**Who and why**
- Hospital groups and city stores buy this through framework tenders, to move pallets at night without drivers.
- The product is a driverless pallet stacker: it fetches a pallet, carries it and sets it on a rack.

**Performance**
- 1,400 kg at a load centre of 600 mm.
- Forks to at least 2,400 mm; a full laden lift within 30 s.
- 1.5 m/s empty.
- One 8-hour shift per charge: 80 full laden lifts, each with 50 m driven laden and 50 m empty.

**Fits and limits**
- Pallets 1,000 x 1,200 mm, open underneath. Their two entries are 240 mm wide, 100 mm high and 500 mm apart between centres.
- Truck at most 1,100 mm wide, 1,900 mm long and 2,350 mm high with the forks down.
- Turning radius at most 1,400 mm.
- At most 850 kg empty, for goods lifts.
- Existing 24 V, 100 A docks touch one side of the truck, plus at 250 mm and minus at 200 mm above the floor.

**Site**
- Dry halls, 5 to 40 °C; concrete floors with slopes to 1% and 5 mm joints.
- Nothing may be fixed to or cut into the floor for guidance.
- People share the aisles: ISO 3691-4 applies.
- Staff can read the truck's state, and move it by hand after a fault.

**Service**
- The buyers' own technicians maintain it. Wheels, bearings and seals must be catalogue sizes.

**Volume and cost**
- 300 trucks a year.
- Build cost at most €16,000, tooling included over the first year.

**Maker**
- An industrial truck builder with machining, sheet metal, welding, painting and assembly. Its suppliers offer plastics, castings, forgings, extrusions, gears, hydraulics and electronics.

**Design reasoning**

## Carrying 1,400 kg with a light truck

The load weighs 13.7 kN and sits 600 mm out. What holds it up decides the layout.

| Layout | At the brief's limits | Result |
|---|---|---|
| Counterbalanced | Load about 750 mm ahead of the front axle: 1,050 kg m. With its own centre 900 mm behind that axle, the truck needs 1,170 kg just to balance | Over 850 kg |
| Legs outside the pallet | 1,000 mm pallet plus two legs of about 100 mm | Over 1,100 mm wide |
| Legs under the forks | Needs pallets open underneath, which these are | Chosen |

The forks are channels that wrap over the legs. The load's centre lies at y = 1,115, measured from the nose, and the rear rollers' pivots at 1,150. With the forks low on a level floor, the load therefore stands between the wheels, and its weight can't tip the truck lengthwise.

With the truck's own 7.3 kN, centred at about y = 408, the rear carries some 15 kN, or 7.5 kN a leg. That is 764 kg, too much for one 700 kg roller. Each leg gets two 80 mm rollers on a rocking bogie, which also shares the load over floor joints.

A leg is a box of two 20 x 50 bars and two 12 mm plates. At its root: 7,490 N x 700 mm / 57,800 mm³ = 91 MPa. A fork is a 190 x 75 channel, 10 mm thick, at about 150 MPa where it meets the carriage. The legs are S355. That would leave the forks a factor of 2.4, and the trade asks 3, so they are bent from S460MC: 460 / 150 = 3.1. The 150 is rounded and a weld sits just there, so strain gauges must confirm it.

## Turning within 1,400 mm

Two separately driven wheels at the nose can't swing a truck whose rear rollers are fixed, and swivelling rollers don't fit under a 90 mm fork. One central wheel therefore drives and steers through ±95°. Steered across, the truck turns about the bogies, and the bumper's corner sweeps 1,252 mm. Two sprung castors, 520 mm apart, steady the nose.

**Traction.** Laden, rolling at 2% takes 420 N and a 1% slope 210 N. Accelerating at 0.3 m/s² adds 640 N, so 1,270 N in all.
- The motor gives 4.8 N m, 14 at peak. Gears of 21:77 and 8:52 make 23.8:1.
- At the wheel: 4.8 x 23.8 x 0.92 = 105 N m, or 915 N; about 2,650 N at peak.
- Grip is the lower limit: about 4.9 kN on the wheel x 0.5 = 2,450 N.
- 3,000 rpm gives 1.5 m/s.

**Steering.** Scrubbing the 75 mm tyre on the spot, with friction taken high to be safe, needs about 0.7 x 4,900 x 0.075 / 4 = 64 N m. The servo gives 1.27 x 250 x 0.8 = 254 N m and turns 90° in 1.3 s. A crossed roller slewing bearing of 135 kN static rating carries the unit. The motor stands upright on the steering axis and turns with the wheel, so the bevel drive fits beside the tyre.

## Lifting high, passing low

A single-stage mast for 2,400 mm would stand taller than the 2,350 mm limit. Two nested masts with chains over sheaves double a 1,330 mm stroke, so the forks reach 2,750 mm.

Two side cylinders would leave a driver's view free. Here there is no driver, so one central cylinder does the work with fewer hoses and seals.

- Thrust needed: 2 x (1,400 + 130) x 9.81 + 110 x 9.81 = 31.1 kN.
- A 50 mm bore gives 35.3 kN at 18 MPa, and 39.3 kN at the relief valve.
- Each chain carries 7.5 kN against 66 kN.
- Fork speed is 115 mm/s, so a full lift takes 23 s.

Buckling is the hard part. The extended column is 2,935 mm long. Even if all of it were as stiff as the barrel, it would buckle at 78 kN, only twice the relief thrust. A steel saddle on the cross member holds the barrel's top with 1 mm of play. The upper span is then 1,535 mm; counted as bare 40 mm rod, it holds 108 kN, 2.8 times the relief thrust.

## A cover for 300 trucks

An injection mould for a cover 816 mm wide costs perhaps €120,000, or €400 a truck in the first year. A vacuum-forming tool at about €9,000 costs €30. The cost aim decides: 4 mm ABS, vacuum-formed, with draft and wide radii. The small lamp lenses and the sensor head's shell have moulds of their own.

## Pieces and processes

| Pieces | Material | Process and what it asks |
|---|---|---|
| Drive plate | S355 | Laser-cut; bearing seat milled after welding, which would distort it |
| Bulkhead, legs, carriage, forks | S355; forks S460MC | Laser-cut, forks bent, all welded |
| Mast rails | S355 channel | Sawn, drilled |
| Skirt, panels, deck, gantry | S235 | Laser-cut and bent, or sawn tube |
| Screen arch, console | DC01 | Laser-cut, bent |
| Fork noses | Cast steel | Sand-cast with draft, milled |
| Gear case and pan | Ductile iron | Sand-cast; stock on machined faces |
| Axles, steering gear | 42CrMo4 | Turned; gear hobbed |
| Spur gears, steering pinion | 16MnCr5 | Turned, hobbed |
| Sheaves, case lid, thrust pads | C45 | Turned |
| Cover; head shell | ABS | Vacuum-formed; moulded |
| Light lenses | PC | Moulded |

Motors, bevel pair, cylinder, power pack, chains, wheels, bearings, battery, controls and sensors are bought.

## Finding the way, and people

With no floor guides allowed, a navigation lidar stands on a gantry, its top at 2,110 mm, over the lowered mast. Two corner scanners look out between guard plates, and a switch edge runs round the bumper. Two stop buttons, a screen and a plug-in hand control serve the staff.

The hand control needs battery, controller and drives. If one of them fails, staff push the battery isolator off, take off the cover and lower the forks by a sprung hand valve on the power pack, which sets the pallet down. Two jacks of 500 kg on braked swivel wheels, supplied with the truck, then lift the nose by its jack pads. These stand 64 mm high, but 12 mm of wear on the drive tyre lowers them by 12 x 930 / 975 = 11 mm, so the jacks' toes must be lower than 52 mm. Until the forks are out of the pallet, the lift is held to 10 mm: the entries leave 10 mm over the forks, and from 10 x 930 / 635 = 14.6 mm these would take up the pallet again and overload the jacks.
- On both jacks: 740 x (1,150 - 408) / (1,150 - 220) = 590 kg.
- To push: 145 N for rolling at 2% and 73 N for a 1% slope, so 218 N.

## Power, cables and hose

A shift takes about 4.0 kWh:
- lifts: 80 x 170 A x 25.6 V x 23 s = 2.2 kWh
- driving at 70% efficiency: 0.9 kWh
- electronics at 110 W: 0.9 kWh

The 24 V, 210 Ah battery holds 5.4 kWh.

Main leads are 50 mm². The traction motor's cables loop over the steering axis. One 6 mm lead serves all carriage sensors: it runs over a groove in the right sheave, and a spring keeps it taut. The DN8 lift hose bends at 90 mm radius.

## Assembly and service

1. Weld the front tub, mill its bearing seat, then weld on bulkhead, legs and outer mast.
2. Fit bogies, castors, slewing bearing, electronics, power pack and battery.
3. Raise the gearbox from below; lower the motors from above.
4. Stand the cylinder in its saddle, lower in the inner mast with its carriage, then hang the chains.
5. Add deck, gantry, head, screen, bumper, scanners and cover.

Oil filler and grease nipple are reached through a rear hatch, round the lift cylinder, with the forks raised and the wheel steered across. The drive wheel comes off from below, with the nose jacked. Before either job three props of 40 x 40 x 4 steel tube, supplied with the truck, must block inner mast and carriage, which only oil holds up: two of 500 mm stand on the mast foot under the inner rails, and one of 1,000 mm on a leg, inside its fork. For the wheel, stands must also take the nose.

## Check against the brief

| Target | Verdict |
|---|---|
| 1,400 kg at 600 mm | Legs, chains and lift hold by calculation; the forks, in S460MC, only just, so their stress is to be measured; the mast rails' bending, and that of their flanges under the rollers, is still to be worked out; proof load and stability at full height to be tested |
| Forks to 2,400 mm | Met: 2,750 mm |
| Laden lift in 30 s | Met: 23 s |
| 1.5 m/s empty | Met, nose first, on a new tyre; 12 mm of wear brings it down to 1.36 m/s, so motor and drive must be cleared for 3,320 rpm |
| 8-hour shift | 4.0 of 5.4 kWh by estimate; to be tested |
| Pallet entries | Met: forks 190 wide, 90 high, 500 apart |
| Width, length, height | Met: 980, 1,720, 2,110 mm |
| Turning radius 1,400 mm | Met: 1,252 mm |
| 850 kg | 740 kg estimated; to be weighed |
| Docks | Heights met: 250 and 200 mm; the bumper stands 57 mm further out than the plates, so the dock's reach is to be tested |
| 5 to 40 °C | To be tested; a fan cools the electronics |
| Slopes and joints | Driving up 1% met by the forces above; stability on slopes and joints to be tested |
| No floor guides | Met |
| ISO 3691-4 | Not met with forks leading, for want of a scanner on their side; the rest to be tested |
| Readable state, moving by hand | Screen: met. Moving: met by hand control while battery, controller and drives still work; otherwise by calculation, with the hand valve and the wheeled jacks, and to be tried |
| Catalogue wear parts | Met: wheels, bearings and seals. Solid bronze pads in the mast would be made parts, so bronze thrust washers of 14.2 x 40 x 3 mm, bonded into steel pads, take the wear |
| €16,000 | Not costed; the formed cover and single cylinder serve it, but parts, work and first-year tooling must be priced before release |

Trade-offs, the second and third accepted only with the changes they name:
- At full height and load the fork tips sag by an estimated 35 to 40 mm. The controller corrects the set-down height.
- As the drive tyre wears, the castors take its load. The service plan therefore has each castor's pack of shims and packers made 1 mm thinner for every millimetre worn, or grip would fall; 12 of the pack's 15 mm are there for this. Braking would fall too, so the controller must time a laden test stop by lidar each shift and park the truck if it runs long; the model's control notes don't have this yet.
- The scanners sit at the nose, so travel with forks leading or raised is held to 0.3 m/s. The forks could still pin someone unseen, so a safety scanner must cover their side too; its view past a pallet has to be worked out.
- Above about 340 mm of fork lift, the rising mast hides part of the lidar's rear view.

The model below still lacks the safety scanner for the forks' side, and this holds up its release. The wheeled jacks and the props have yet to be drawn too.

design.py (build123d, millimetres) builds the pieces and their assembly, and ends with product, the parts list, where each made piece names the folder of its shop programs. Its other words: bodies: what moves as one, the first standing still; joins: how the copies of a body hold; joints: a tree, each at 0 in the pose drawn; stops: copies that meet at the end of a range; couples: gears, screws, belts and cables; rolls: how it runs on the floor; cables: drawn only; order: each copy with the way it comes from, and how far; show: about six seconds of the product at work; along: threaded on before the wire is fixed; carries: the load of its use; yearly: how many are made in a year; spec: the ratings, loads, sizes and flows of such a product; drives: what moves each axis; tools: tool points with their payload; tolerances: datums, sizes and fits that matter, by piece. Part 1 of 6:

FILE: design.py
import math
from functools import cache

from build123d import *


# x runs across the truck, y from the nose of the skirt to the fork tips, z up from the floor.
UP, DOWN, RIGHT, LEFT, BACK, FORE = (0, 0, 1), (0, 0, -1), (1, 0, 0), (-1, 0, 0), (0, 1, 0), (0, -1, 0)
SIDES = (-1, 1)
ON_FOOT = (Align.CENTER, Align.CENTER, Align.MIN)
PITCH = {3: 0.5, 4: 0.7, 5: 0.8, 6: 1, 8: 1.25, 10: 1.5, 12: 1.75, 16: 2}  # metric coarse
CLEAR = {3: 3.4, 4: 4.5, 5: 5.5, 6: 6.6, 8: 9, 10: 11, 12: 13.5, 16: 17.5}  # ISO 273, medium
FIT_GAP, BACKLASH, SHIM = 0.5, 0.05, 1  # round loose plates; a module; shims are chosen at assembly, from 0.1 to 2
BALL_FIT, PRESS, TIGHT_PRESS = 0.012, 0.02, 0.04  # on the diameter: k5 in ball bearings; m5 or N7; P7 or s6
SLIP, LEAD_IN, SMALL_LEAD_IN = 0.02, 1, 0.5  # play of a keyed hub, off the shaft's diameter; chamfers at the mouths of seats
DOWEL_PLAY, DOWEL_POSITION = 0.03, 0.03  # a dowel is tight in one piece and slips into an oversize reamed hole of the other; the zone that its holes lie in
G14, G38, G_PITCH = 13.16, 16.66, 1.337  # ISO 228 pipe threads G1/4 and G3/8

# Chassis
BODY_HALF, FRONT_HALF, CORNER_Y, CROWN, CROWN_R = 408, 316, 104, 12, 3900
SKIRT_T, SKIRT_LOW, SKIRT_TOP, SKIRT_R = 6, 58, 315, 20
BULKHEAD_T, GROUND_GAP = 8, 20
DRIVE_PLATE_T = 15
PANEL_T, PANEL_HALF, PANEL_FRONT, PANEL_SHOULDER, PANEL_LIP = 4, 406, 172, 44, 326
DECK_Z, DECK_T, DECK_HALF = 862, 6, 358
DECK_TOP = DECK_Z + DECK_T
FOOT_T = 25
LEG_X, LEG_GAP, LEG_T, LEG_TOP, LEG_END = 250, 115, 20, 70, 1285
LEG_CAP_T, LEG_CAP_END, LEG_NOSE_W, LEG_NOSE_T = 12, 1025, 130, 6
HATCH_W, HATCH_H, HATCH_Z, HATCH_LAP, HATCH_T = 260, 150, 200, 22, 3
BOGIE_Y, BOGIE_PITCH, BOGIE_T, BOGIE_L, BOGIE_H, BOGIE_REACH = 1150, 104, 8, 230, 44, 102
LOAD_ROLLER_D, LOAD_ROLLER_W, PIN_D, AXLE_END_D = 80, 90, 20, 18
PIVOT_BUSH_D, PIVOT_BUSH_L, PIVOT_FLANGE_D, PIVOT_WALL, BOGIE_SHIM = 23, 11.5, 30, 1.5, 1.5  # ISO 3547 flanged bush
PIN_PLAY, PIN_GROOVE_D, PIN_GROOVE_W, PIN_SCREW_L = 0.06, 17, 9, 10  # the pin is f7 once it is chromed
BOGIE_HALF = LOAD_ROLLER_W / 2 + SHIM + BOGIE_T  # shims between its bushes and the leg bars take up the scatter of plate and weld
CASTOR_X, CASTOR_Y, CASTOR_H, CASTOR_D, CASTOR_TRAIL = 260, 215, 150, 100, 35
CASTOR_PLATE, CASTOR_HOLES = (126, 96, 10), [(x, y) for x in (-50, 50) for y in (-35, 35)]
CASTOR_PACKER_T, CASTOR_LEAVES = 4, 3  # so many packers and so many shims lie on each castor
CASTOR_PACK = CASTOR_LEAVES * (CASTOR_PACKER_T + SHIM)  # 12 for the drive tyre's wear, 3 for the welded seat
JACK_Y, JACK_L, JACK_W, JACK_T, JACK_NOTCH = 220, 80, 30, 20, 6

# Mast
MAST_Y, MAST_HALF, MAST_TOP = 400, 311, 1880
RAIL_D, RAIL_W, RAIL_T, RAIL_GAP, RAIL_SET = 100, 45, 14, 4, 5  # the inner rails stand RAIL_SET further back
MAST_FRONT, MAST_BACK = MAST_Y - RAIL_D / 2, MAST_Y + RAIL_D / 2
BULKHEAD_Y = MAST_FRONT - BULKHEAD_T
INNER_HALF, INNER_Y, INNER_LOW = MAST_HALF - RAIL_W - RAIL_GAP, MAST_Y + RAIL_SET, 100
HEAD_PLATE_T, TIE_H, TIE_T = 20, 45, 12
INNER_TOP = MAST_TOP - HEAD_PLATE_T
STROKE = 1330  # the forks rise twice this, to 2750
BEAM_H, BEAM_D, BEAM_T, CROSS_HALF, CROSS_TOP = 80, 50, 8, 298, 1516  # the chain anchors' nuts bear on the wall of both beams
MAST_ROLLER_Z, FORK_ROLLER_Z, OVERRUN = (135, 510), (135, 483), 10  # the cylinder stops OVERRUN before the carriage does
ROLLER_D, ROLLER_W, ROLLER_HUB_W, STUB_D, STUB_COLLAR, SPIGOT_D = 71.5, 27, 19, 30, 6, 25  # 700 MPa on the rails at the rated load
PAD_T, PAD_SINK, PAD_THREAD = 9.5, 3, 13
GREASE_Z, CLIP_X, CLIP_Z = 1484, -125, 1508
CYLINDER_D, CYLINDER_BORE, CYLINDER_ROD, CYLINDER_TOP = 60, 50, 40, 1596
CHAIN_X, CHAIN_W, CHAIN_H, CHAIN_PITCH, CHAIN_R, ANCHOR_EYE = 60, 28, 14, 15.875, 75, 30
ANCHOR_TIP_D, SPLIT_PIN_D, SPLIT_PIN_SINK = 12, 3.2, 1  # ISO 1234, driven in until its eye seats
TAKE_UP, SETTING_NUT_H = 50, 8  # the carriage's anchors take up 3% of the length that runs over the sheave
ANCHOR_SET = SETTING_NUT_H + TAKE_UP
SHEAVE_Z, SHEAVE_X, SHEAVE_W, SHEAVE_SHAFT_D, SHEAVE_RIM = 1770, 42, 50, 25, CHAIN_R + 4
LEAD_D, LEAD_X = 6, 84  # the carriage's one lead runs beside the right chain
LEAD_CLIP_Z, KEEPER_L, KEEPER_H, KEEPER_T, KEEPER_GAP, KEEPER_THREAD = CROSS_TOP - 16, 120, 30, 15, 2, 12
KEEPER_HOLES = [(LEAD_X, MAST_Y + s * 36) for s in SIDES]
SHEAVE_HUB_W = 2 * (CHAIN_X - SHEAVE_X)  # over its two bearings, which share the chain's load evenly
BUFFER_D, BUFFER_H, BUFFER_PLATE, BUFFER_STUD, BUFFER_NUT, CYLINDER_LUG_T = 20, 20, 2, 18, 6, 6
SADDLE_Z, SADDLE_T, SADDLE_PLAY, SADDLE_ARM, SADDLE_REACH = CROSS_TOP - 29, 15, 1, 20, 10  # its arms reach past the cylinder's axis
SADDLE_R = CYLINDER_D / 2 + SADDLE_PLAY
SADDLE_CAP_WALL, SADDLE_CAP_EAR, SADDLE_THREAD = 10, 18, 15
SADDLE_HOLES = [(s * (SADDLE_R + SADDLE_ARM / 2), SADDLE_REACH, SADDLE_T / 2) for s in SIDES]
ROD_HEAD_W, ROD_HEAD_D, ROD_HEAD_LOW, ROD_SOCKET, ROD_LEAD_IN, SET_SCREW_Z = 80, 60, 1700, 42, 3, 16
WIRE_X, WIRE_Y, WIRE_UNIT_Z, STALK_T = 119, 385, 745, 8

# Carriage; pallets 1000 x 1200, open underneath
FORK_L, FORK_W, FORK_H, FORK_T, FORK_R, FORK_TOP, FORK_NOSE = 1150, 190, 75, 10, 16, 90, 150
NOSE_LOW, NOSE_TIP_W, NOSE_SLOPE, NOSE_DRAFT, NOSE_PAD_Y, NOSE_PAD_Z, NOSE_EYE, NOSE_THREAD = 40, 70, 7, 2, 65, 22, 14, 8
HEEL_Y, FACE_Y, FACE_T, FACE_TOP, HEEL_T, CHEEK_T = 460, 500, 15, 560, 25, 20
FORK_TIP, FORK_LOW = FACE_Y + FACE_T + FORK_L, FORK_TOP - FORK_H
FORK_END = FORK_TIP - FORK_NOSE
CHEEK_X, CHEEK_LOW = INNER_HALF - RAIL_W - RAIL_GAP, INNER_LOW + TIE_H
CHAIN_BEAM_TOP, FORK_LEAD_Y, FORK_SENSOR_H = 235, 480, 14
FORK_SENSOR_HOLES = [(s * 17, 0) for s in SIDES]
PALLET_SENSORS_AT = [(s * 300, 118) for s in SIDES]  # they look at the edge of the pallet's deck
BOX_AT, BOX_W, BOX_H, BOX_T, BOX_HOLES, BOX_PORTS, BOX_LEAD_AT, BOX_PLUG_L = (138, 490), 24, 80, 18, [(0, s * 34) for s in SIDES], (8, 20), -14, 10
SPRING_LUG_Z, SPRING_L, SPRING_WIRE, HOOK_R = 250, 80, 1, 4
HANGER_T, HANGER_DROP, HANGER_EYE, HANGER_RIM = 3, 30, 4, 3.5

# Drive unit, drawn about the steering axis
STEER_Y, WHEEL_D, WHEEL_W, WHEEL_PCD, WHEEL_PILOT, WHEEL_WEB = 175, 230, 75, 76, 50, 14
AXLE_Z = WHEEL_D / 2
SPUR_M, PINION_TEETH, SPUR_TEETH, SPUR_Z, PINION_W, SPUR_W = 1.5, 21, 77, 249, 20, 16
BEVEL_M, BEVEL_TEETH, CROWN_TEETH, BEVEL_FACE, SPIRAL = 2.75, 8, 52, 22, 35
BEVEL_ADDENDUM, CROWN_ADDENDUM, BEVEL_CLEARANCE = 1.23, 0.47, 0.2  # in modules
SHAFT_X = SPUR_M * (PINION_TEETH + SPUR_TEETH) / 2
STEER_M, STEER_PINION_TEETH, STEER_TEETH, STEER_W, STEER_MOTOR_ANGLE = 3, 20, 100, 20, -30
CASE_R, CASE_NECK, CASE_NOSE_X, CASE_BACK_X, CASE_FACE_X, CASE_TOP = 88, 50, 14, 41, 104, 234
CHAMBER_D, CHAMBER_X, LID_PCD, LID_T, SEAL_SHAFT, SEAL_SEAT, SEAL_W, INNER_BEARING_X = 148, 50, 162, 10, 40, 62, 7, 24
PAN_FLOOR, PAN_TOP, PAN_R, PAN_POCKET_R, PAN_SLOT_R = 242, 274, 70, 61, 22
PINION_BEARING_W, PINION_CONE_W, PINION_CUP_W = 15.25, 14, 12  # ISO 355, 30204
UPRIGHT_BEARING_Z, CUP_GAP, SLEEVE_D, SLEEVE_L, PINION_SEAL_D = 199, 11, 32, 9, 42
UPRIGHT_BEARING_TOP = UPRIGHT_BEARING_Z + 2 * PINION_BEARING_W + CUP_GAP
SLEW_BORE, SLEW_OD, SLEW_W, SLEW_INNER_PCD, SLEW_OUTER_PCD, HUB_D = 115, 240, 28, 139, 217, 165
SLEW_SEAT, SLEW_RELIEF_D, SLEW_RELIEF, STEER_SPIGOT_D = 2, 190, 1, 70
SLEW_Z, SLEW_PILOT_D = SKIRT_TOP - SLEW_SEAT, SLEW_OD + 0.15  # the pilot's play moves the steering mesh by 0.1 at most
STEER_RANGE, STEER_STOP, STOP_PIN_R, STOP_PIN_D, STOP_PIN_L, STOP_PIN_IN = 95, 100, 90.5, 12, 32, 16  # the controller's range, and the hard stop
HOMING_R, HOMING_GAP, CAM_INNER, CAM_OUTER, CAM_T, CAM_ARC, CAM_SINK, CAM_THREAD = 135, 1, 112, 144, 4, STEER_STOP + 5, 9.4, 10
MOTOR_Z, MOTOR_D, MOTOR_L, MOTOR_FLANGE, MOTOR_SHAFT, BRAKE_L, ENCODER_L = SLEW_Z + SLEW_W, 120, 200, 12, 14, 57, 36
PAN_SCREWS = [(SHAFT_X + x, y) for x in (-18, 18) for y in (-36, 36)]
PAN_DOWELS, PAN_DOWEL_D, PAN_DOWEL_L = [(SHAFT_X, s * 38) for s in SIDES], 10, 20
GEAR_SCREWS = [(x, s * y) for x, y in ((-28, 22), (45, 85), (115, 60)) for s in SIDES]

# Cover and console
COVER_WALL, COVER_BACK, COVER_LEAN, COVER_DRAFT, COVER_TAPER, COVER_CROWN_R = 4, 170, 3, 3, 1, 4200
SHOULDER_X, SHOULDER_Z, COVER_EDGE, HEM_GAP = 378, 848, 10, 1
GROOVE_LOW, GROOVE_HIGH, GROOVE_DEEP, RECESS_SLOPE = 340, 394, 6, 40
GROOVE_FLANK = [(-12, GROOVE_DEEP), (-7, 4.8), (-1, 1), (11, -2)]  # from its edge, and depth
RECESS_HALF, RECESS_LOW, RECESS_FLARE, RECESS_DEEP = 128, 531, 13.5, 9
NOTCH_HALF, NOTCH_LOW, NOTCH_FLARE, NOTCH_RIM = 247, 757, 12, 8
CONSOLE_Y, CONSOLE_LEAN, CONSOLE_T = 46, 35, 1.5
BUTTON_HOLE = 22.25  # IEC 60947-5-1, 22 mm
ISOLATOR_AT, SOCKET_AT = (-81, 82), (136, 24)  # across the console and up its slope
ISOLATOR_HOLES = [(-27, 0), (27, 0), (0, -21)]
BUTTONS_AT = [(x, v) for x in (-31, 47, 89) for v in (104, 65)]
LIGHT_Z, LIGHT_ALONG, LIGHT_L, LIGHT_W, LIGHT_H, LIGHT_SCREWS, LED_PITCH, LED_COUNT = 647, -68, 164, 40, 12, 136, 22, 6
BOARD_T, LENS_WALL = 1.6, 3
GATE_W, GATE_H, GATE_LAND = 5, 2, 0.5  # the lens is gated on a small land at its lower end
COVER_SCREW_Y, COVER_SCREW_Z = 148, (440, 740)

# Bumper
BUMPER_HALF, BUMPER_NOSE, BUMPER_END, BUMPER_R, BUMPER_W, BUMPER_H = 490, -55, 165, 80, 26, 30
CARRIER_T, GUARD_T, GUARD_HALF, GUARD_NOSE, GUARD_Z = 6, 4, 452, -28, (96, 152)
SPACER_D, SPACER_WALL, DRIVER_HOLE = 12, 2.5, 12
SPACERS_AT = [(s * x, y) for s in SIDES for x, y in ((250, -4), (434, 100))]
SCANNER_ALONG, SCANNER_W, SCANNER_LOW, SCANNER_H, HOOD_D, HOOD_H, HOOD_GAP = -48, 60, 64, 29, 50, 49, 4
MOUNT_Z, MOUNT_H, MOUNT_T, MOUNT_GAP, MOUNT_ENDS = 81, 24, 8, 4, (-72, 29)  # the scanner's plate
SCANNER_HOLES, LEVELLING_HOLES, MOUNT_HOLES, ROLL_HOLE = [(s * 21, 0) for s in SIDES], [(-51, s * 7) for s in SIDES], [(-38, 0), (-64, 0)], 7.5
BUMPER_LUG_W, BUMPER_LUG_D, BUMPER_LUG_T, BUMPER_LUG_HOLE, CORNER_LUG_ALONG = 30, 26, 12, 14, -95
SCANNER_LEAD_Z = 78
CHARGER_Y, CHARGER_Z, CHARGER_W, CHARGER_H, CHARGER_T = 157, 225, 90, 130, 24

# Screen arch, gantry and sensor head
ARCH_HALF, ARCH_INNER, ARCH_EAVES, ARCH_CORNER, ARCH_RISE, ARCH_BROW = 355, 322, 1335, 32, 36, 1233
ARCH_T, ARCH_FRONT, ARCH_BACK, TRAY_SET, TRAY_LOW = 2, 172, 250, 12, 908
SCREEN_W, SCREEN_H, SCREEN_Z, VESA = 472, 232, 1079, 100  # VESA 100
LAMP_Y, LAMP_Z, LAMP_L, LAMP_W, LAMP_H = 194, 1186, 78, 32, 40
HOLDER_Y, HOLDER_Z, HOLDER_T, HOLDER_SLOT = 249, 1096, 5, 20
POST_W, POST_D, POST_T, POST_FOOT_T, BAR_H = 50, 40, 4, 8, 40
STAY_SHIMS, STAY_HOLE, STAY_PAD = 3, 18, (76, 36, 4)  # the gantry stands on its feet; each stay is shimmed to its rail, and floats 4 every way on its screws
GANTRY_HALF = MAST_HALF + STAY_SHIMS * SHIM
POST_X, POST_Y = GANTRY_HALF - POST_W / 2, ARCH_BACK + ARCH_T + POST_D / 2
ARCH_BOLT_Z, ARCH_LUG_Z, ARCH_LUG_X, ARCH_CABLE_Z, MAST_CABLE_Z, CABLE_HOLE = (950, 1125, 1300), (930, 1300), 339, 1010, 1540, 25
STAY_T, STAY_H, STAY_Z, STAY_PAD_HOLES = 6, 110, MAST_TOP - 45, [(s * 20, 0) for s in SIDES]
STAY_BOLTS = [(MAST_Y + y, STAY_Z) for y, _ in STAY_PAD_HOLES]
HEAD_W, HEAD_D, HEAD_H, HEAD_EAVES, HEAD_CROWN, HEAD_WALL, HEAD_Y, HEAD_BASE_T = 380, 190, 180, 105, 150, 3, 215, 6
HEAD_DRAFT, LUG_H, LUG_T = 1, 30, 5
HEAD_Z = MAST_TOP + HEAD_BASE_T
LIDAR_STAND_H, LIDAR_D, LIDAR_HOLE, CAMERA_Z = 100, 70, 73, 130

# Power and control
BATTERY_AT, BATTERY_W, BATTERY_D, BATTERY_H = (-275, 220), 200, 230, 440
BATTERY_FOOT_T, RUNNER_X, RUNNER_STOP_Y, RUNNER_TRAVEL = 8, 114, -70, 170
BATTERY_HOLES = [(-10, -129), (70, -129), (RUNNER_X, 5)]
BATTERY_PLUG_X, BATTERY_PLUG_W, BATTERY_PLUG_D, BATTERY_PLUG_Z = 52, 60, 30, (320, 365, 410)  # foot, parting and top
BATTERY_PIN_X, BATTERY_PIN_D, BATTERY_PIN_L, BATTERY_BARREL_D = 16, 10, 25, 14
PACK_AT, PACK_W, PACK_TANK_H, PACK_BLOCK_H = (305, 250), 170, 215, 70
PACK_HOLES = [(-60, -99), (45, -99), (-99, -40), (-99, 50)]
PLATE_T, PLATE_X, PLATE_Z, WING_X, WING_Z, WING_CORNER = 6, (-165, 150), (350, 852), -385, 758, 35  # the wing reaches over the battery
PLATE_Y = BULKHEAD_Y - PLATE_T
PLATE_BOLTS = [(x, z) for x in (-152, 138) for z in (499, 842)] + [(-330, 842)]
UNITS = {  # width, height, depth, then the middle of each on the plate
    "Traction drive": (170, 120, 60, [(-72, 425)]), "Steering drive": (110, 120, 60, [(85, 425)]), "Contactor": (80, 64, 60, [(-110, 545), (95, 545), (-335, 795)]),  # main, pump and charge
    "Main fuse": (100, 36, 60, [(-225, 778)]), "Charge fuse": (100, 36, 60, [(-225, 822)]), "Steering fuse": (100, 36, 60, [(0, 545)]), "Minus bar": (100, 30, 60, [(-15, 588)]),
    "Vehicle controller": (170, 110, 60, [(-72, 660)])}
IO_AT, IO_W, IO_H, IO_STANDOFF = (85, 660), 126, 80, 10
IO_PLUGS = {name: (13 * (k % 8 - 3.5), 31 if k < 8 else -31) for k, name in enumerate(
    ["supply", "CAN", "left light", "right light", "fan", "console", "upper button", "lower button", "left lamp", "right lamp", "pump", "valve", "horn", "charge", "height", "pressure"])}
IO_HOLES = [(x * (IO_W / 2 - 5), y * (IO_H / 2 - 5)) for x in SIDES for y in SIDES]
DIN_Z, DIN_L, DIN_SCREW_X = 780, 290, (-135, 120)  # TS 35 rail, EN 60715
MODULES = {"Safety controller": (90, -103), "Logic supply": (58, -26), "Network switch": (44, 28), "Radio": (44, 75), "Logic fuse": (12, 106)}  # width, x
FAN_AT, HORN_AT, WIRE_LEAD_AT, RISER_AT, SIDE_RISER_AT = (357, 770), (280, 85), (178, 745), (346, 66), (-390, 235)
PACK_PORT = (-80, -10, PACK_TANK_H + PACK_BLOCK_H / 2)
HOSE_D, HOSE_BEND, HOSE_HOLE, ELBOW_REACH, ELBOW_LEG = 15, 90, 38, 50, 60  # compact two-wire hose DN8, EN 857, which bends to 85
HOSE_AT = (PACK_AT[0] + PACK_PORT[0] - ELBOW_REACH, SKIRT_TOP + PACK_PORT[2])


def tan(a):
    return math.tan(math.radians(a))


def sin(a):
    return math.sin(math.radians(a))


def cos(a):
    return math.cos(math.radians(a))


def circle_of(pcd, count, first=0):
    return [(pcd / 2 * cos(first + k * 360 / count), pcd / 2 * sin(first + k * 360 / count)) for k in range(count)]


def facing(point, way):
    return Location(Plane(point, z_dir=way))


def across(y):
    """The sketch plane (x, z) at y; it extrudes toward the nose."""
    return Plane.XZ.offset(-y)


def slab(x0, x1, y0, y1, z0, z1, mode=Mode.ADD):
    with Locations(((x0 + x1) / 2, (y0 + y1) / 2, (z0 + z1) / 2)):
        Box(abs(x1 - x0), abs(y1 - y0), abs(z1 - z0), mode=mode)


def boss(d, length, points=((0, 0, 0),), way=UP, mode=Mode.ADD):
    with Locations(*[facing(p, way) for p in points]):
        Cylinder(d / 2, length, align=ON_FOOT, mode=mode)


def bore(d, depth, points=((0, 0, 0),), way=UP):
    boss(d, depth, points, way, Mode.SUBTRACT)


def tap_blind(d, depth, points, way):
    """A thread of that depth, its core hole three pitches deeper."""
    bore(d, depth, points, way)
    bore(round(d - PITCH[d], 1), depth + 3 * PITCH[d], points, way)


def lead_in(d, points, way, size=LEAD_IN):
    """Chamfers the mouths of bores that run that way."""
    with Locations(*[facing(p, way) for p in points]):
        Cone(d / 2 + size, d / 2, size, align=ON_FOOT, mode=Mode.SUBTRACT)


def level(points, z=0):
    return [(x, y, z) for x, y in points]


def edges_on(part, plane):
    return [e for e in part.edges() if all(abs(plane.to_local_coords(e @ t).Z) < 1e-3 for t in (0, 0.5, 1))]


def outline(points, radii=0):
    """A polygon with a radius at each corner."""
    with BuildSketch() as shape:
        Polygon(*points, align=None)
        for p, r in zip(points, radii if isinstance(radii, list) else [radii] * len(points)):
            if r:
                fillet(shape.vertices().sort_by_distance((*p, 0))[0], r)
    return shape.sketch


def beside(points, radii, gap):
    """The open line that runs gap to the left of another, and its radii."""
    ways = [(Vector(b) - Vector(a)).normalized() for a, b in zip(points, points[1:])]
    turns = list(zip(ways[:1] + ways, ways + ways[-1:]))
    moved = [Vector(p) + Vector(0, 0, 1).cross(a + b) * (gap / (1 + a.dot(b))) for p, (a, b) in zip(points, turns)]
    return [(p.X, p.Y) for p in moved], [r and r - math.copysign(1, a.cross(b).Z) * gap for r, (a, b) in zip(radii, turns)]


def folded(points, radii, t):
    """The section of a bent sheet: one face follows the points, the metal lies to their left."""
    inner, inner_radii = beside(points, radii, t)
    return outline(points + inner[::-1], radii + inner_radii[::-1])


def lathed(profile):
    """Revolves (radius, z) points about z; a third number chamfers that corner."""
    with BuildPart() as part:
        with BuildSketch(Plane.XZ) as half:
            Polygon(*[p[:2] for p in profile], align=None)
            for p in profile:
                if len(p) > 2:
                    chamfer(half.vertices().sort_by_distance((p[0], p[1], 0))[0], p[2])
        revolve(axis=Axis.Z)
    return part.part


def ring(bore_d, d, high, low=0):
    return lathed([(bore_d / 2, low), (d / 2, low), (d / 2, high), (bore_d / 2, high)])


def gear_outline(module, teeth, backlash):
    """20 degree involute teeth, one of them on +x."""
    r = module * teeth / 2
    base, tip, root = r * cos(20), r + module, r - 1.25 * module
    roll = lambda at: math.degrees(math.sqrt(max(at / base, 1) ** 2 - 1) - math.acos(min(base / at, 1)))
    half = lambda at: 90 / teeth - math.degrees(backlash / 2 / r) + roll(r) - roll(at)
    spot = lambda at, a: (at * cos(a), at * sin(a))
    start = root + 0.3 * module
    flank, toe = (start, (max(start, base) + r) / 2, r, (r + tip) / 2, tip), min(half(start) + math.degrees(0.2 * module / root), 170 / teeth)
    with BuildLine() as tooth:
        for s in SIDES:
            Spline(*[spot(at, s * half(at)) for at in flank])
            Line(spot(root, s * toe), spot(start, s * half(start)))
        ThreePointArc(spot(tip, -half(tip)), spot(tip, 0), spot(tip, half(tip)))
        ThreePointArc(spot(root, toe), spot(root, 180 / teeth), spot(root, 360 / teeth - toe))
    with BuildSketch() as shape:
        add(Face(Wire([e.rotate(Axis.Z, k * 360 / teeth) for k in range(teeth) for e in tooth.edges()])))
    return shape.sketch


def keyseat(width, length, floor, z):
    """A DIN 6885 A keyseat on the +x side of a shaft along z."""
    with BuildSketch(Plane.YZ.offset(floor)) as seat:
        with Locations((0, z)):
            SlotOverall(length, width, rotation=90)
    extrude(seat.sketch, amount=width, mode=Mode.SUBTRACT)


# ---------------------------------------------------------------- chassis

def skirt_line(back):
    half = [(FRONT_HALF, CROWN), (BODY_HALF, CORNER_Y), (BODY_HALF, back)]
    return [(-x, y) for x, y in half[::-1]] + [(0, -CROWN)] + half, [0, SKIRT_R, SKIRT_R, CROWN_R, SKIRT_R, SKIRT_R, 0]


def corner_plane(s, z):
    """The chamfered corner of the body: x along it, y upward on the right side, z outward."""
    return Plane((s * BODY_HALF, CORNER_Y, z), (s, 1, 0), (s, -1, 0))


STEER_MOTOR_AT = tuple(STEER_M * (STEER_TEETH + STEER_PINION_TEETH) / 2 * f(STEER_MOTOR_ANGLE) + o for f, o in ((cos, 0), (sin, STEER_Y)))
STEER_MOTOR_HOLES = circle_of(100, 4, 45)
SLEW_HOLES = circle_of(SLEW_OUTER_PCD, 12, 15)
HOMING_AT = (-HOMING_R, STEER_Y)  # over the edge of the homing cam when the wheel is straight
BATTERY_STOP_AT = (BATTERY_AT[0] + RUNNER_X, BATTERY_AT[1] + RUNNER_STOP_Y)
HATCH_HOLES = [(x * (HATCH_W + HATCH_LAP) / 2, HATCH_Z + z * (HATCH_H - HATCH_LAP) / 2) for x in SIDES for z in SIDES]
NIP_GUARD_HOLES = [(5, s * 49) for s in SIDES]
NIP_GUARD = Location((*STEER_MOTOR_AT, SKIRT_TOP - DRIVE_PLATE_T), (0, 0, STEER_MOTOR_ANGLE))
CHARGER_HOLES = [(y * (CHARGER_W / 2 - 10), z * (CHARGER_H / 2 - 10)) for y in SIDES for z in SIDES]
DECK_HOLES = [(s * 342, (PANEL_FRONT + MAST_BACK) / 2 + y) for s in SIDES for y in (-18, 18)]
POST_FOOT_HOLES = [(s * POST_X + x, POST_Y + 42) for s in SIDES for x in (-16, 16)]
FAN_HOLES = [(FAN_AT[0] + k * 25, FAN_AT[1] + k * 25) for k in SIDES]
WIRE_UNIT_HOLES = [(WIRE_X + k * 15, WIRE_UNIT_Z + k * 55) for k in SIDES]


def shifted(points, by):
    return [(x + by[0], y + by[1]) for x, y in points]


def make_skirt():
    with BuildPart() as skirt:
        with BuildSketch(Plane.XY.offset(SKIRT_LOW)):
            add(folded(*skirt_line(MAST_BACK), SKIRT_T))
        extrude(amount=SKIRT_TOP - SKIRT_LOW)
        for s in SIDES:
            corner = corner_plane(s, SCANNER_LEAD_Z)
            bore(CABLE_HOLE, SKIRT_T, [corner.from_local_coords((SCANNER_ALONG, 0, 0))], -corner.z_dir)  # the scanner's lead passes with its M12 plug
            bore(5, SKIRT_T, [corner_plane(s, MOUNT_Z).from_local_coords((SCANNER_ALONG + x, y, 0)) for x, y in MOUNT_HOLES], -corner.z_dir)
        with BuildSketch(Plane.YZ):  # a notch under each jack pad marks the place and keeps the jack's toe there
            with Locations((JACK_Y, SKIRT_LOW)):
                RectangleRounded(JACK_L, 2 * JACK_NOTCH, 3)
        extrude(amount=BODY_HALF, both=True, mode=Mode.SUBTRACT)
        bore(6, SKIRT_T, [(-BODY_HALF, CHARGER_Y + y, CHARGER_Z + z) for y, z in CHARGER_HOLES], RIGHT)
        bore(28, SKIRT_T, [(-BODY_HALF, CHARGER_Y, CHARGER_Z)], RIGHT)  # the charging block's spigot
    return skirt.part


def make_jack_pad():  # the nose is jacked under these two, with the forks raised and the load rollers chocked for work on the wheel, or with the forks lowered to move a dead truck; they lie 190 ahead of the centre of gravity, and 150 kg stay on the load rollers
    half = JACK_L / 2
    with BuildPart() as pad:
        extrude(outline([(0, -half), (0, half), (-JACK_W, half), (-JACK_W, -half)], [0, 0, 8, 8]), amount=JACK_T)
    return pad.part


def make_bulkhead():
    half, top = BODY_HALF - SKIRT_T, DECK_Z - PANEL_T
    edge = [(LEG_X + 80, GROUND_GAP), (half, SKIRT_LOW), (half, top - PANEL_SHOULDER), (half - PANEL_SHOULDER, top)]
    with BuildPart() as plate:
        with BuildSketch(across(MAST_FRONT)):
            Polygon(*edge, *[(-x, z) for x, z in edge[::-1]], align=None)
            for d, points in ((6, PLATE_BOLTS), (4, FAN_HOLES), (5, WIRE_UNIT_HOLES), (6, HATCH_HOLES), (CABLE_HOLE, [WIRE_LEAD_AT]), (HOSE_HOLE, [HOSE_AT])):
                with Locations(*points):
                    Circle(d / 2, mode=Mode.SUBTRACT)
            with Locations((0, HATCH_Z)):
                RectangleRounded(HATCH_W, HATCH_H, 25, mode=Mode.SUBTRACT)
            for x, length in ((-18, 30), (0, 56), (18, 30)):  # the fan's outlet, too narrow for a finger
                with Locations((FAN_AT[0] + x, FAN_AT[1])):
                    SlotOverall(length, 10, rotation=90, mode=Mode.SUBTRACT)
        extrude(amount=BULKHEAD_T)
    return plate.part


def make_service_hatch():  # with the forks raised and the wheel steered across, it opens on the oil filler and the grease nipple; wheel and drain are reached from below
    with BuildPart() as hatch:
        with BuildSketch(across(MAST_FRONT + HATCH_T)):
            with Locations((0, HATCH_Z)):
                RectangleRounded(HATCH_W + 2 * HATCH_LAP, HATCH_H + HATCH_LAP, 8)
            with Locations(*HATCH_HOLES):
                Circle(CLEAR[6] / 2, mode=Mode.SUBTRACT)
        extrude(amount=HATCH_T)
    return hatch.part


def steering_way():
    """The drive unit's hole; the stop pin runs in its wider part and meets the ends at STEER_STOP."""
    end, wide = 180 - STEER_STOP, STOP_PIN_R + STOP_PIN_D / 2 + 2
    apex = STOP_PIN_D / 2 / sin(end)
    with BuildSketch() as way:
        Circle(wide)
        Polygon((apex, 0), (apex + wide / tan(end), -wide), (2 * wide, -wide), (2 * wide, wide), (apex + wide / tan(end), wide), align=None, mode=Mode.SUBTRACT)
        Circle(HUB_D / 2 + 3)
        fillet([v for v in way.vertices() if abs(v.Y) > 1 and v.X > 0], 2)
    return way.sketch


def drive_plate_blank(stock=0):
    """The drive plate as cut; stock is left in the steering motor's bore."""
    with BuildPart() as plate:
        with BuildSketch(Plane.XY.offset(SKIRT_TOP)):
            add(outline(*beside(*skirt_line(BULKHEAD_Y), SKIRT_T)))
            with Locations((0, STEER_Y)):
                add(steering_way(), mode=Mode.SUBTRACT)
            for d, points in ((STEER_SPIGOT_D - 2 * stock, [STEER_MOTOR_AT]), (8, shifted(BATTERY_HOLES, BATTERY_AT) + shifted(PACK_HOLES, PACK_AT) + [HORN_AT]), (6, [BATTERY_STOP_AT]),
                              (12, [HOMING_AT]), (5, [tuple((NIP_GUARD * Pos(*p)).position)[:2] for p in NIP_GUARD_HOLES])):
                with Locations(*points):
                    Circle(d / 2, mode=Mode.SUBTRACT)
            with Locations(Location(RISER_AT, 45)):  # notches for the leads from below; the left one is out of the battery's way
                RectangleRounded(56, 60, 14, mode=Mode.SUBTRACT)
            with Locations((SKIRT_T - BODY_HALF, SIDE_RISER_AT[1])):
                RectangleRounded(48, 60, 10, mode=Mode.SUBTRACT)
        extrude(amount=-DRIVE_PLATE_T)
    return plate.part


def make_drive_plate():
    """The slewing ring's seat and the steering motor's bore are cut in one set-up in the welded tub; a dummy ring is bolted in while the bulkhead is welded on."""
    with BuildPart() as plate:
        add(drive_plate_blank())
        bore(SLEW_PILOT_D, SLEW_SEAT, [(0, STEER_Y, SKIRT_TOP)], DOWN)
        bore(SLEW_RELIEF_D, SLEW_RELIEF, [(0, STEER_Y, SLEW_Z)], DOWN)  # under the ring that turns
        bore(8, DRIVE_PLATE_T, level(shifted(SLEW_HOLES, (0, STEER_Y)), SKIRT_TOP), DOWN)
        bore(6, DRIVE_PLATE_T, level(shifted(STEER_MOTOR_HOLES, STEER_MOTOR_AT), SKIRT_TOP), DOWN)
    return plate.part


def make_side_panel():
    length = MAST_BACK - PANEL_FRONT
    with BuildPart() as panel:
        with BuildSketch(Plane.XZ):
            add(folded([(PANEL_HALF, SKIRT_TOP), (PANEL_HALF, DECK_Z - PANEL_SHOULDER), (PANEL_HALF - PANEL_SHOULDER, DECK_Z), (PANEL_LIP, DECK_Z)], [0, 9, 9, 0], PANEL_T))
        extrude(amount=length / 2, both=True)
        bore(CLEAR[6], PANEL_T, [(x, y - PANEL_FRONT - length / 2, DECK_Z) for x, y in DECK_HOLES if x > 0], DOWN)
    return panel.part


def make_deck():
    with BuildPart() as deck:
        with BuildSketch():
            with Locations((0, (PANEL_FRONT + MAST_FRONT) / 2)):
                RectangleRounded(2 * DECK_HALF, MAST_FRONT - PANEL_FRONT, 2)
            for d, points in ((CLEAR[6], DECK_HOLES), (6, POST_FOOT_HOLES), (CABLE_HOLE, [(s * POST_X, POST_Y) for s in SIDES])):
                with Locations(*points):
                    Circle(d / 2, mode=Mode.SUBTRACT)
        extrude(amount=DECK_T)
    return deck.part


def make_mast_foot():
    with BuildPart() as foot:
        Box(2 * (BODY_HALF - SKIRT_T), RAIL_D, FOOT_T, align=ON_FOOT)
        bore(SPIGOT_D + 0.5, FOOT_T)  # the cylinder's spigot
    return foot.part


def make_leg_bar():
    with BuildPart() as bar:
        with BuildSketch(Plane.YZ):
            add(outline([(MAST_FRONT, GROUND_GAP), (LEG_END - 40, GROUND_GAP), (LEG_END, GROUND_GAP + 25), (LEG_END, LEG_TOP), (MAST_FRONT, LEG_TOP)], [0, 20, 5, 0, 0]))
            with Locations((BOGIE_Y, LOAD_ROLLER_D / 2)):
                Circle(PIN_D / 2, mode=Mode.SUBTRACT)  # reamed in line after welding
        extrude(amount=LEG_T / 2, both=True)
        bore(6, LOAD_ROLLER_D / 2 - GROUND_GAP, [(0, BOGIE_Y, GROUND_GAP)])  # a set screw presses the pin up, the way the load does
    return bar.part


def make_leg_cap():  # one above and one below close the leg's bars to a box
    with BuildPart() as cap:
        Box(LEG_GAP, LEG_CAP_END - MAST_FRONT, LEG_CAP_T, align=(Align.CENTER, Align.MIN, Align.MIN))
    return cap.part


def make_leg_nose():  # it bridges the bars over each end of the bogie, and stops it
    with BuildPart() as bridge:
        Box(LEG_NOSE_W, LEG_END - BOGIE_Y - BOGIE_REACH, LEG_NOSE_T, align=(Align.CENTER, Align.MIN, Align.MIN))
    return bridge.part


def make_bogie_plate():
    with BuildPart() as plate:
        with BuildSketch(Plane.YZ):
            RectangleRounded(BOGIE_L, BOGIE_H, 5)
            Circle(PIVOT_BUSH_D / 2, mode=Mode.SUBTRACT)
            with GridLocations(BOGIE_PITCH, 0, 2, 1):
                Circle(AXLE_END_D / 2, mode=Mode.SUBTRACT)
        extrude(amount=BOGIE_T / 2, both=True)
        lead_in(AXLE_END_D, [(-BOGIE_T / 2, s * BOGIE_PITCH / 2, 0) for s in SIDES], RIGHT, SMALL_LEAD_IN)
        lead_in(PIVOT_BUSH_D, [(BOGIE_T / 2, 0, 0)], LEFT, PIVOT_WALL)  # it clears the bend of the bush's flange
    return plate.part


def make_roller_axle():  # its shoulders space the plates, and the leg bars keep them on
    seat, end, shoulder = (PIN_D + BALL_FIT) / 2, (AXLE_END_D + PRESS) / 2, LOAD_ROLLER_W / 2 + 1
    half = [(seat, shoulder, 0.3), (end, shoulder), (end, shoulder + BOGIE_T, 0.5), (0, shoulder + BOGIE_T)]
    return lathed([(p[0], -p[1], *p[2:]) for p in half[::-1]] + half)


def make_bogie_pin():  # it ends inside the leg, whatever that measures; a set screw stands in each groove, with 1.5 to spare either way
    r, floor, end = (PIN_D - PIN_PLAY) / 2, PIN_GROOVE_D / 2, LEG_GAP / 2 + LEG_T - 1
    near, far = [(LEG_GAP + LEG_T + s * PIN_GROOVE_W) / 2 for s in SIDES]
    half = [(r, near), (floor, near), (floor, far), (r, far), (r, end, LEAD_IN), (0, end)]
    return lathed([(p[0], -p[1], *p[2:]) for p in half[::-1]] + half)


def make_castor_seat():
    high = SKIRT_TOP - DRIVE_PLATE_T - CASTOR_H - CASTOR_PACK
    with BuildPart() as seat:
        with BuildSketch(Plane.YZ):
            add(folded([(-85, high), (-85, 0), (85, 0), (85, high)], [0, 18, 18, 0], 8))
        extrude(amount=65, both=True)
        bore(8, 8, level(CASTOR_HOLES))
    return seat.part


def slotted_shim(size, holes, slot, t):
    """Its slots are open toward +y, so that it slides past screws that are only slackened."""
    with BuildPart() as shim:
        with BuildSketch():
            RectangleRounded(*size)
            with Locations(*[(x, y) for x, y in holes if y <= 0]):
                Circle(slot / 2, mode=Mode.SUBTRACT)
                Rectangle(slot, size[1], align=(Align.CENTER, Align.MIN), mode=Mode.SUBTRACT)
        extrude(amount=t)
    return shim.part


def make_castor_shim():  # the pack is made up until the castor just touches a level floor, and loses 1 mm for each mm that the drive tyre wears
    return slotted_shim(CASTOR_PLATE, CASTOR_HOLES, CLEAR[8], SHIM)


def make_castor_packer():
    return slotted_shim(CASTOR_PLATE, CASTOR_HOLES, CLEAR[8], CASTOR_PACKER_T)


# ---------------------------------------------------------------- mast and carriage

HEAD_PLATE_HOLES = [(s * (INNER_HALF - RAIL_T / 2), y) for s in SIDES for y in (-36, 0, 36)]
CYLINDER_LUG_HOLES = [(s * 16, MAST_FRONT - BEAM_D / 2) for s in SIDES]
STALK_HOLES = [(WIRE_X, CROSS_TOP - z) for z in (18, 66)]
CLIP_D, CLIP_W, CLIP_T, CLIP_LINER, CLIP_BEND, CLIP_SCREW, LEAD_CLIP_SCREW = 4, 12, 0.8, 1.5, 1.5, 11, 11.5  # P-clips as sold
CLIP_AXIS, LEAD_CLIP_AXIS = [CLIP_T + CLIP_LINER + d / 2 for d in (CLIP_D, LEAD_D)]
SPRING_Y = MAST_Y + CHAIN_R + LEAD_CLIP_AXIS + HANGER_T / 2
CLIP_LEGS = 2 * CLIP_T + 0.2


def channel(length):
    """Mast section: the back of its web on x = 0, open toward -x."""
    with BuildPart() as rail:
        with BuildSketch():
            Rectangle(RAIL_W, RAIL_D, align=(Align.MAX, Align.CENTER))
            with Locations((-RAIL_T, 0)):
                Rectangle(RAIL_W, RAIL_D - 2 * RAIL_T, align=(Align.MAX, Align.CENTER), mode=Mode.SUBTRACT)
        extrude(amount=length)
    return rail.part


def box_tube(w, d, wall, length):
    with BuildPart() as tube:
        with BuildSketch():
            RectangleRounded(w, d, 1.5 * wall)
            RectangleRounded(w - 2 * wall, d - 2 * wall, 0.5 * wall, mode=Mode.SUBTRACT)
        extrude(amount=length / 2, both=True)
    return tube.part


def make_outer_rail():
    with BuildPart() as rail:
        add(channel(MAST_TOP - LEG_TOP - FOOT_T))
        bore(10, RAIL_T, [(0, y - MAST_Y, z - LEG_TOP - FOOT_T) for y, z in STAY_BOLTS], LEFT)
        bore(8, RAIL_T, [(0, 0, GREASE_Z - LEG_TOP - FOOT_T)], LEFT)  # the pads' track is greased through it
    return rail.part


def inner_rail(s):
    with BuildPart() as rail:
        add(channel(INNER_TOP - INNER_LOW))
        bore(SPIGOT_D, RAIL_T, [(0, -s * RAIL_SET, z - INNER_LOW) for z in MAST_ROLLER_Z], LEFT)
        tap_blind(8, 18, [(x - INNER_HALF, y, INNER_TOP - INNER_LOW) for x, y in HEAD_PLATE_HOLES if x > 0], DOWN)
    return rail.part


def make_left_inner_rail():
    return inner_rail(-1)


def make_right_inner_rail():
    return inner_rail(1)


def make_cross_member():
    with BuildPart() as beam:
        add(box_tube(BEAM_H, BEAM_D, BEAM_T, 2 * CROSS_HALF).rotate(Axis.Y, 90))
        bore(CLEAR[16], BEAM_H, [(s * CHAIN_X, 0, BEAM_H / 2) for s in SIDES], DOWN)
        bore(6, BEAM_T, [(x, 0, BEAM_H / 2) for x, _ in CYLINDER_LUG_HOLES], DOWN)
        bore(5, BEAM_T, [(x, -BEAM_D / 2, z - CROSS_TOP + BEAM_H / 2) for x, z in STALK_HOLES + [(CLIP_X, CLIP_Z - CLIP_SCREW)]], BACK)
        bore(5, BEAM_T, [(LEAD_X + LEAD_CLIP_SCREW, BEAM_D / 2, LEAD_CLIP_Z - CROSS_TOP + BEAM_H / 2)], FORE)
    return beam.part


def make_cylinder_saddle():  # it holds the barrel's top against buckling, and lets it tilt and stretch; it is welded in the mast's jig, on a mandrel that stands in the mast foot
    half, root = SADDLE_R + SADDLE_ARM, MAST_FRONT - MAST_Y
    with BuildPart() as saddle:
        with BuildSketch() as plan:
            add(outline([(-half, root), (half, root), (half, SADDLE_REACH), (-half, SADDLE_REACH)], [0, 0, 2, 2]))
            Circle(SADDLE_R, mode=Mode.SUBTRACT)
            Rectangle(2 * SADDLE_R, SADDLE_REACH, align=(Align.CENTER, Align.MIN), mode=Mode.SUBTRACT)
            chamfer([plan.vertices().sort_by_distance((s * SADDLE_R, SADDLE_REACH, 0))[0] for s in SIDES], LEAD_IN)
        extrude(amount=SADDLE_T)
        tap_blind(6, SADDLE_THREAD, SADDLE_HOLES, FORE)
    return saddle.part


def make_saddle_cap():  # it seats on the saddle's arms, and doesn't squeeze the barrel
    half, ear = SADDLE_R + SADDLE_ARM, SADDLE_REACH + SADDLE_CAP_EAR
    with BuildPart() as cap:
        with BuildSketch() as plan:
            Circle(SADDLE_R + SADDLE_CAP_WALL)
            Rectangle(2 * half, ear, align=(Align.CENTER, Align.MIN))
            fillet(plan.vertices().group_by(Axis.Y)[-1], 4)
            Circle(SADDLE_R, mode=Mode.SUBTRACT)
            split(bisect_by=across(SADDLE_REACH), keep=Keep.BOTTOM)
        extrude(amount=SADDLE_T)
        bore(CLEAR[6], SADDLE_CAP_EAR, SADDLE_HOLES, BACK)
    return cap.part


def make_mast_tie():
    with BuildPart() as tie:
        Box(2 * (INNER_HALF - RAIL_W), TIE_T, TIE_H, align=ON_FOOT)
    return tie.part

def make_mast_head():
    with BuildPart() as plate:
        with BuildSketch():
            RectangleRounded(2 * INNER_HALF + RAIL_GAP, RAIL_D, 4)
            for d, points in ((CLEAR[8], HEAD_PLATE_HOLES), (CLEAR[10], [(s * 25, -RAIL_SET) for s in SIDES]), (6, [(WIRE_X, WIRE_Y - INNER_Y)]), (CLEAR[6], shifted(KEEPER_HOLES, (0, -INNER_Y)))):
                with Locations(*points):
                    Circle(d / 2, mode=Mode.SUBTRACT)
        extrude(amount=HEAD_PLATE_T)
    return plate.part


def make_rod_head():
    high = INNER_TOP - ROD_HEAD_LOW
    with BuildPart() as block:
        Box(ROD_HEAD_W, ROD_HEAD_D, high, align=ON_FOOT)
        bore(SPIGOT_D, ROD_SOCKET)
        lead_in(SPIGOT_D, [(0, 0, 0)], UP, ROD_LEAD_IN)  # it finds the rod as the mast is lowered in
        bore(SHEAVE_SHAFT_D, ROD_HEAD_W, [(ROD_HEAD_W / 2, 0, SHEAVE_Z - ROD_HEAD_LOW)], LEFT)
        lead_in(SHEAVE_SHAFT_D, [(ROD_HEAD_W / 2, 0, SHEAVE_Z - ROD_HEAD_LOW)], LEFT)
        bore(10, ROD_HEAD_D / 2, [(0, ROD_HEAD_D / 2, SET_SCREW_Z)], FORE)
        tap_blind(10, 22, [(s * 25, 0, high) for s in SIDES], DOWN)
    return block.part


def make_sheave_shaft():  # it is pressed in up to its collar; grooves for DIN 471 25 x 1.2
    r, end = (SHEAVE_SHAFT_D + BALL_FIT) / 2, SHEAVE_X + SHEAVE_HUB_W
    half = [(r, end), (11.95, end), (11.95, end + 1.3), (r, end + 1.3), (r, end + 5, 1), (0, end + 5)]
    return lathed([(p[0], -p[1], *p[2:]) for p in half[::-1]] + [(r, -SHEAVE_X), (16, -SHEAVE_X), (16, -ROD_HEAD_W / 2), (r, -ROD_HEAD_W / 2)] + half)


def make_sheave():  # a groove for the chain and one for the lead; seats for two 6305 bearings
    tread, rim, floor, seat = CHAIN_R - CHAIN_H / 2, SHEAVE_RIM, CHAIN_R - LEAD_D / 2, (62 - BALL_FIT) / 2
    chain, near, far = CHAIN_X - SHEAVE_X, LEAD_X - SHEAVE_X - LEAD_D / 2 - 1, LEAD_X - SHEAVE_X + LEAD_D / 2 + 1
    return lathed([(seat, 0, 0.5), (rim, 0, 0.5), (rim, chain - 15), (tread, chain - 15), (tread, chain + 15), (rim, chain + 15), (rim, near), (floor, near), (floor, far), (rim, far), (rim, SHEAVE_W, 0.5),
                   (seat + 1, SHEAVE_W), (seat + 1, SHEAVE_HUB_W + 1), (seat, SHEAVE_HUB_W), (seat, SHEAVE_HUB_W - 17), (27.5, SHEAVE_HUB_W - 17), (27.5, 17), (seat, 17)])


def make_lead_keeper():  # it closes the lead's groove over the top of the sheave
    with BuildPart() as keeper:
        with BuildSketch(Plane.YZ.offset(LEAD_X)):
            with Locations((MAST_Y, INNER_TOP)):
                RectangleRounded(KEEPER_L, KEEPER_H, 2, align=(Align.CENTER, Align.MAX))
            with Locations((MAST_Y, SHEAVE_Z)):
                Circle(SHEAVE_RIM + KEEPER_GAP, mode=Mode.SUBTRACT)
        extrude(amount=KEEPER_T / 2, both=True)
        tap_blind(6, KEEPER_THREAD, level(KEEPER_HOLES, INNER_TOP), DOWN)
    return keeper.part


def make_lead_hanger():  # it is clipped to the lead
    reach, low = LEAD_CLIP_SCREW + 8, -HANGER_DROP - HANGER_EYE / 2 - HANGER_RIM
    with BuildPart() as hanger:
        with BuildSketch():
            add(outline([(-6, 9), (-6, low), (6, low), (reach, -9), (reach, 9)], 3))
            for d, spot in ((5, (LEAD_CLIP_SCREW, 0)), (HANGER_EYE, (0, -HANGER_DROP))):
                with Locations(spot):
                    Circle(d / 2, mode=Mode.SUBTRACT)
        extrude(amount=-HANGER_T)
    return hanger.part


def make_spring_lug():  # the lead's spring hooks into it
    rim, reach = HANGER_EYE / 2 + HANGER_RIM, FACE_Y - SPRING_Y
    with BuildPart() as lug:
        with BuildSketch(Plane.YZ):
            add(outline([(-rim, -rim), (reach, -rim), (reach, 2 * rim), (rim, rim), (-rim, rim)], [3, 1, 1, 3, 3]))
            Circle(HANGER_EYE / 2, mode=Mode.SUBTRACT)
        extrude(amount=HANGER_T / 2, both=True)
    return lug.part


def make_roller_stub():
    collar = STUB_COLLAR - SHIM
    top = collar + ROLLER_HUB_W - 0.3
    with BuildPart() as stub:
        add(lathed([(0, -12), (SPIGOT_D / 2 - 0.05, -12, 1), (SPIGOT_D / 2 - 0.05, 0), (20, 0), (20, collar), (STUB_D / 2, collar), (STUB_D / 2, top, 1), (0, top)]))
        tap_blind(6, PAD_THREAD, [(0, 0, top)], DOWN)
    return stub.part


def make_thrust_pad():  # it stands in the roller, and its rim holds the thrust washer; an ISO 10642 M6 lies under the washer's bore, deeper than that can wear
    seat = PAD_T - PAD_SINK
    return lathed([(3.3, 0), (21.2, 0), (21.2, seat + 1), (20.1, seat + 1), (20.1, seat), (7, seat), (3.3, seat - 3.7)])


def make_thrust_washer():
    return lathed([(7.1, 0), (20, 0), (20, PAD_SINK, 0.5), (7.1, PAD_SINK)])


FORK_LINE = ([(FORK_W / 2, FORK_LOW), (FORK_W / 2, FORK_TOP), (-FORK_W / 2, FORK_TOP), (-FORK_W / 2, FORK_LOW)], [0, FORK_R + FORK_T, FORK_R + FORK_T, 0])


def make_fork():
    with BuildPart() as fork:
        with BuildSketch(across(FORK_END)):
            add(folded(*FORK_LINE, FORK_T))
        extrude(amount=FORK_END - HEEL_Y)
        with BuildSketch(Plane.YZ):  # the flanges rise toward the nose
            Polygon((LEG_END + 15, FORK_LOW), (FORK_END, FORK_LOW), (FORK_END, NOSE_LOW), align=None)
        extrude(amount=FORK_W / 2, both=True, mode=Mode.SUBTRACT)
        bore(CABLE_HOLE, FORK_T, [(0, FORK_LEAD_Y, FORK_TOP)], DOWN)  # sensor lead
        with BuildSketch(Plane.XY.offset(FORK_TOP)):  # room for the load rollers as their bogie rocks
            with Locations((0, BOGIE_Y)):
                RectangleRounded(LOAD_ROLLER_W + 8, BOGIE_PITCH + LOAD_ROLLER_D, 12)
        extrude(amount=-FORK_T, mode=Mode.SUBTRACT)
    return fork.part


def nose_body(w):
    """The fork's nose as a solid, w inside its skin; its rim lies on z = 0, and it runs on past its root at y = 0."""
    half, high = FORK_W / 2, FORK_TOP - NOSE_LOW
    plan = [(half, -10 - w), (half, 20), (NOSE_TIP_W / 2, FORK_NOSE), (-NOSE_TIP_W / 2, FORK_NOSE), (-half, 20), (-half, -10 - w)], [0, 60, 30, 30, 60, 0]
    top = Plane((0, 0, high), RIGHT, (0, sin(NOSE_SLOPE), cos(NOSE_SLOPE))).offset(-w)
    with BuildPart() as body:
        extrude(outline(*beside(*plan, w)), amount=high + 5, taper=NOSE_DRAFT)
        split(bisect_by=top, keep=Keep.BOTTOM)
        fillet([e for e in edges_on(body.part, top) if e.bounding_box().max.Y > 0], FORK_R + FORK_T - w)
    return body.part


def nose_blank(stock=0):
    """The nose as cast; stock is left on its root and on the sensor's pad."""
    with BuildPart() as nose:
        add(nose_body(0))
        add(nose_body(FORK_T), mode=Mode.SUBTRACT)
        with BuildSketch(Plane.XY.offset(NOSE_PAD_Z - stock)):
            with Locations((0, NOSE_PAD_Y + 6)):
                RectangleRounded(48 - 2 * stock * tan(NOSE_DRAFT), 34 - 2 * stock * tan(NOSE_DRAFT), 6)
        extrude(amount=15 + stock, taper=-NOSE_DRAFT)
        fillet(nose.edges(Select.NEW), 3)
        split(bisect_by=Plane((0, -stock, FORK_TOP - NOSE_LOW), RIGHT, (0, 1, -tan(NOSE_DRAFT) * bool(stock))), keep=Keep.TOP)
    return nose.part


def make_fork_nose():  # it leads the fork in from 55 mm aside, and the sensor looks out of it through an eye
    with BuildPart() as nose:
        add(nose_blank())
        tap_blind(4, NOSE_THREAD, level(shifted(FORK_SENSOR_HOLES, (0, NOSE_PAD_Y)), NOSE_PAD_Z), UP)
        bore(NOSE_EYE, 20, [(0, FORK_NOSE, NOSE_PAD_Z - FORK_SENSOR_H / 2)], FORE)
    return nose.part


def make_fork_heel():
    with BuildPart() as rib:
        with BuildSketch(Plane.YZ):
            Polygon((HEEL_Y, FORK_LOW), (FACE_Y, FORK_LOW), (FACE_Y, 420), (FACE_Y - 15, 420), (HEEL_Y, CHAIN_BEAM_TOP + 15), align=None)
        extrude(amount=HEEL_T / 2, both=True)
    return rib.part


def make_carriage_face():  # it reaches down round the forks, and shares their moment with the heels
    half = LEG_X + FORK_W / 2 + HEEL_T + 10
    with BuildPart() as plate:
        with BuildSketch(across(FACE_Y + FACE_T)):
            add(outline([(-half, FORK_LOW), (half, FORK_LOW), (half, FACE_TOP), (-half, FACE_TOP)], [5, 5, 40, 40]))
            with GridLocations(2 * LEG_X, 0, 2, 1):
                add(outline(*FORK_LINE), mode=Mode.SUBTRACT)
            with Locations((0, 395)):
                RectangleRounded(240, 190, 30, mode=Mode.SUBTRACT)
            with Locations(*PALLET_SENSORS_AT):
                Circle(9, mode=Mode.SUBTRACT)  # M18 x 1
        extrude(amount=FACE_T)
        bore(4, FACE_T, [(x, FACE_Y, z) for x, z in shifted(BOX_HOLES, BOX_AT)], BACK)
    return plate.part


def make_carriage_cheek():
    front, step, low, top = INNER_Y - 38, INNER_Y + 30, INNER_LOW + 2, INNER_TOP - STROKE - OVERRUN
    with BuildPart() as cheek:
        with BuildSketch(Plane.YZ):
            add(outline([(front, low), (step, low), (step, CHEEK_LOW), (FACE_Y, CHEEK_LOW), (FACE_Y, top), (front, top)], [15, 10, 6, 0, 0, 15]))
            with Locations(*[(INNER_Y, z) for z in FORK_ROLLER_Z]):
                Circle(SPIGOT_D / 2, mode=Mode.SUBTRACT)
        extrude(amount=CHEEK_T / 2, both=True)
    return cheek.part


def make_chain_beam():
    with BuildPart() as beam:
        add(box_tube(BEAM_H, BEAM_D, BEAM_T, 2 * (LEG_X - FORK_W / 2 - HEEL_T)).rotate(Axis.Y, 90))
        bore(CLEAR[16], BEAM_H, [(s * CHAIN_X, MAST_Y + CHAIN_R - FACE_Y + BEAM_D / 2, BEAM_H / 2) for s in SIDES], DOWN)
    return beam.part


def make_switch_stalk():
    with BuildPart() as stalk:
        with BuildSketch(across(MAST_FRONT - BEAM_D)):
            with Locations((WIRE_X, CROSS_TOP - 4)):
                RectangleRounded(14, 144, 3)
            for d, points in ((CLEAR[5], STALK_HOLES), (CLEAR[4], [(WIRE_X, CROSS_TOP + z) for z in (42, 60)])):
                with Locations(*points):
                    Circle(d / 2, mode=Mode.SUBTRACT)
        extrude(amount=STALK_T)
    return stalk.part


# ---------------------------------------------------------------- drive unit

LID_HOLES = circle_of(LID_PCD, 6)
# Oil stands in the case up to the axle, and the crown wheel carries it to the pinion. A lip seal under the pinion's bearings parts it from the gear grease
# that fills these and half of the pan. Both of the pan's joints are metal to metal round an O-ring; the screws and dowels in its floor are bedded in sealant.
LID_PILOT, LID_PORTS = 7, [(0, -55), (55, 0), (0, 55)]  # drain, oil level, and the filler with its breather
CORD_D, CORD_GROOVE, PAN_GROOVE_W, PAN_SEAL_SET, NECK_SEAL_D = 2, 1.5, 3, 4.5, 52
NIPPLE_AT, VENT_D, VENT_Z = (SHAFT_X + PAN_R + 0.5, 0, SPUR_Z + 5), 5, 32
# The bevel pair is set by shims, chosen from the mounting distances marked on it; none lies behind a pressed ring:
# a pinion shim under and over the cups of the two 30204, a backlash shim at each end of the crown wheel, the preload shim under the lid's flange.
CONES_X = (INNER_BEARING_X + 18.25, CASE_FACE_X)  # the facing ends of the cones of a 30207 and a 30205
CROWN_HUB = (CONES_X[0] + SHIM, CONES_X[1] - SHIM)
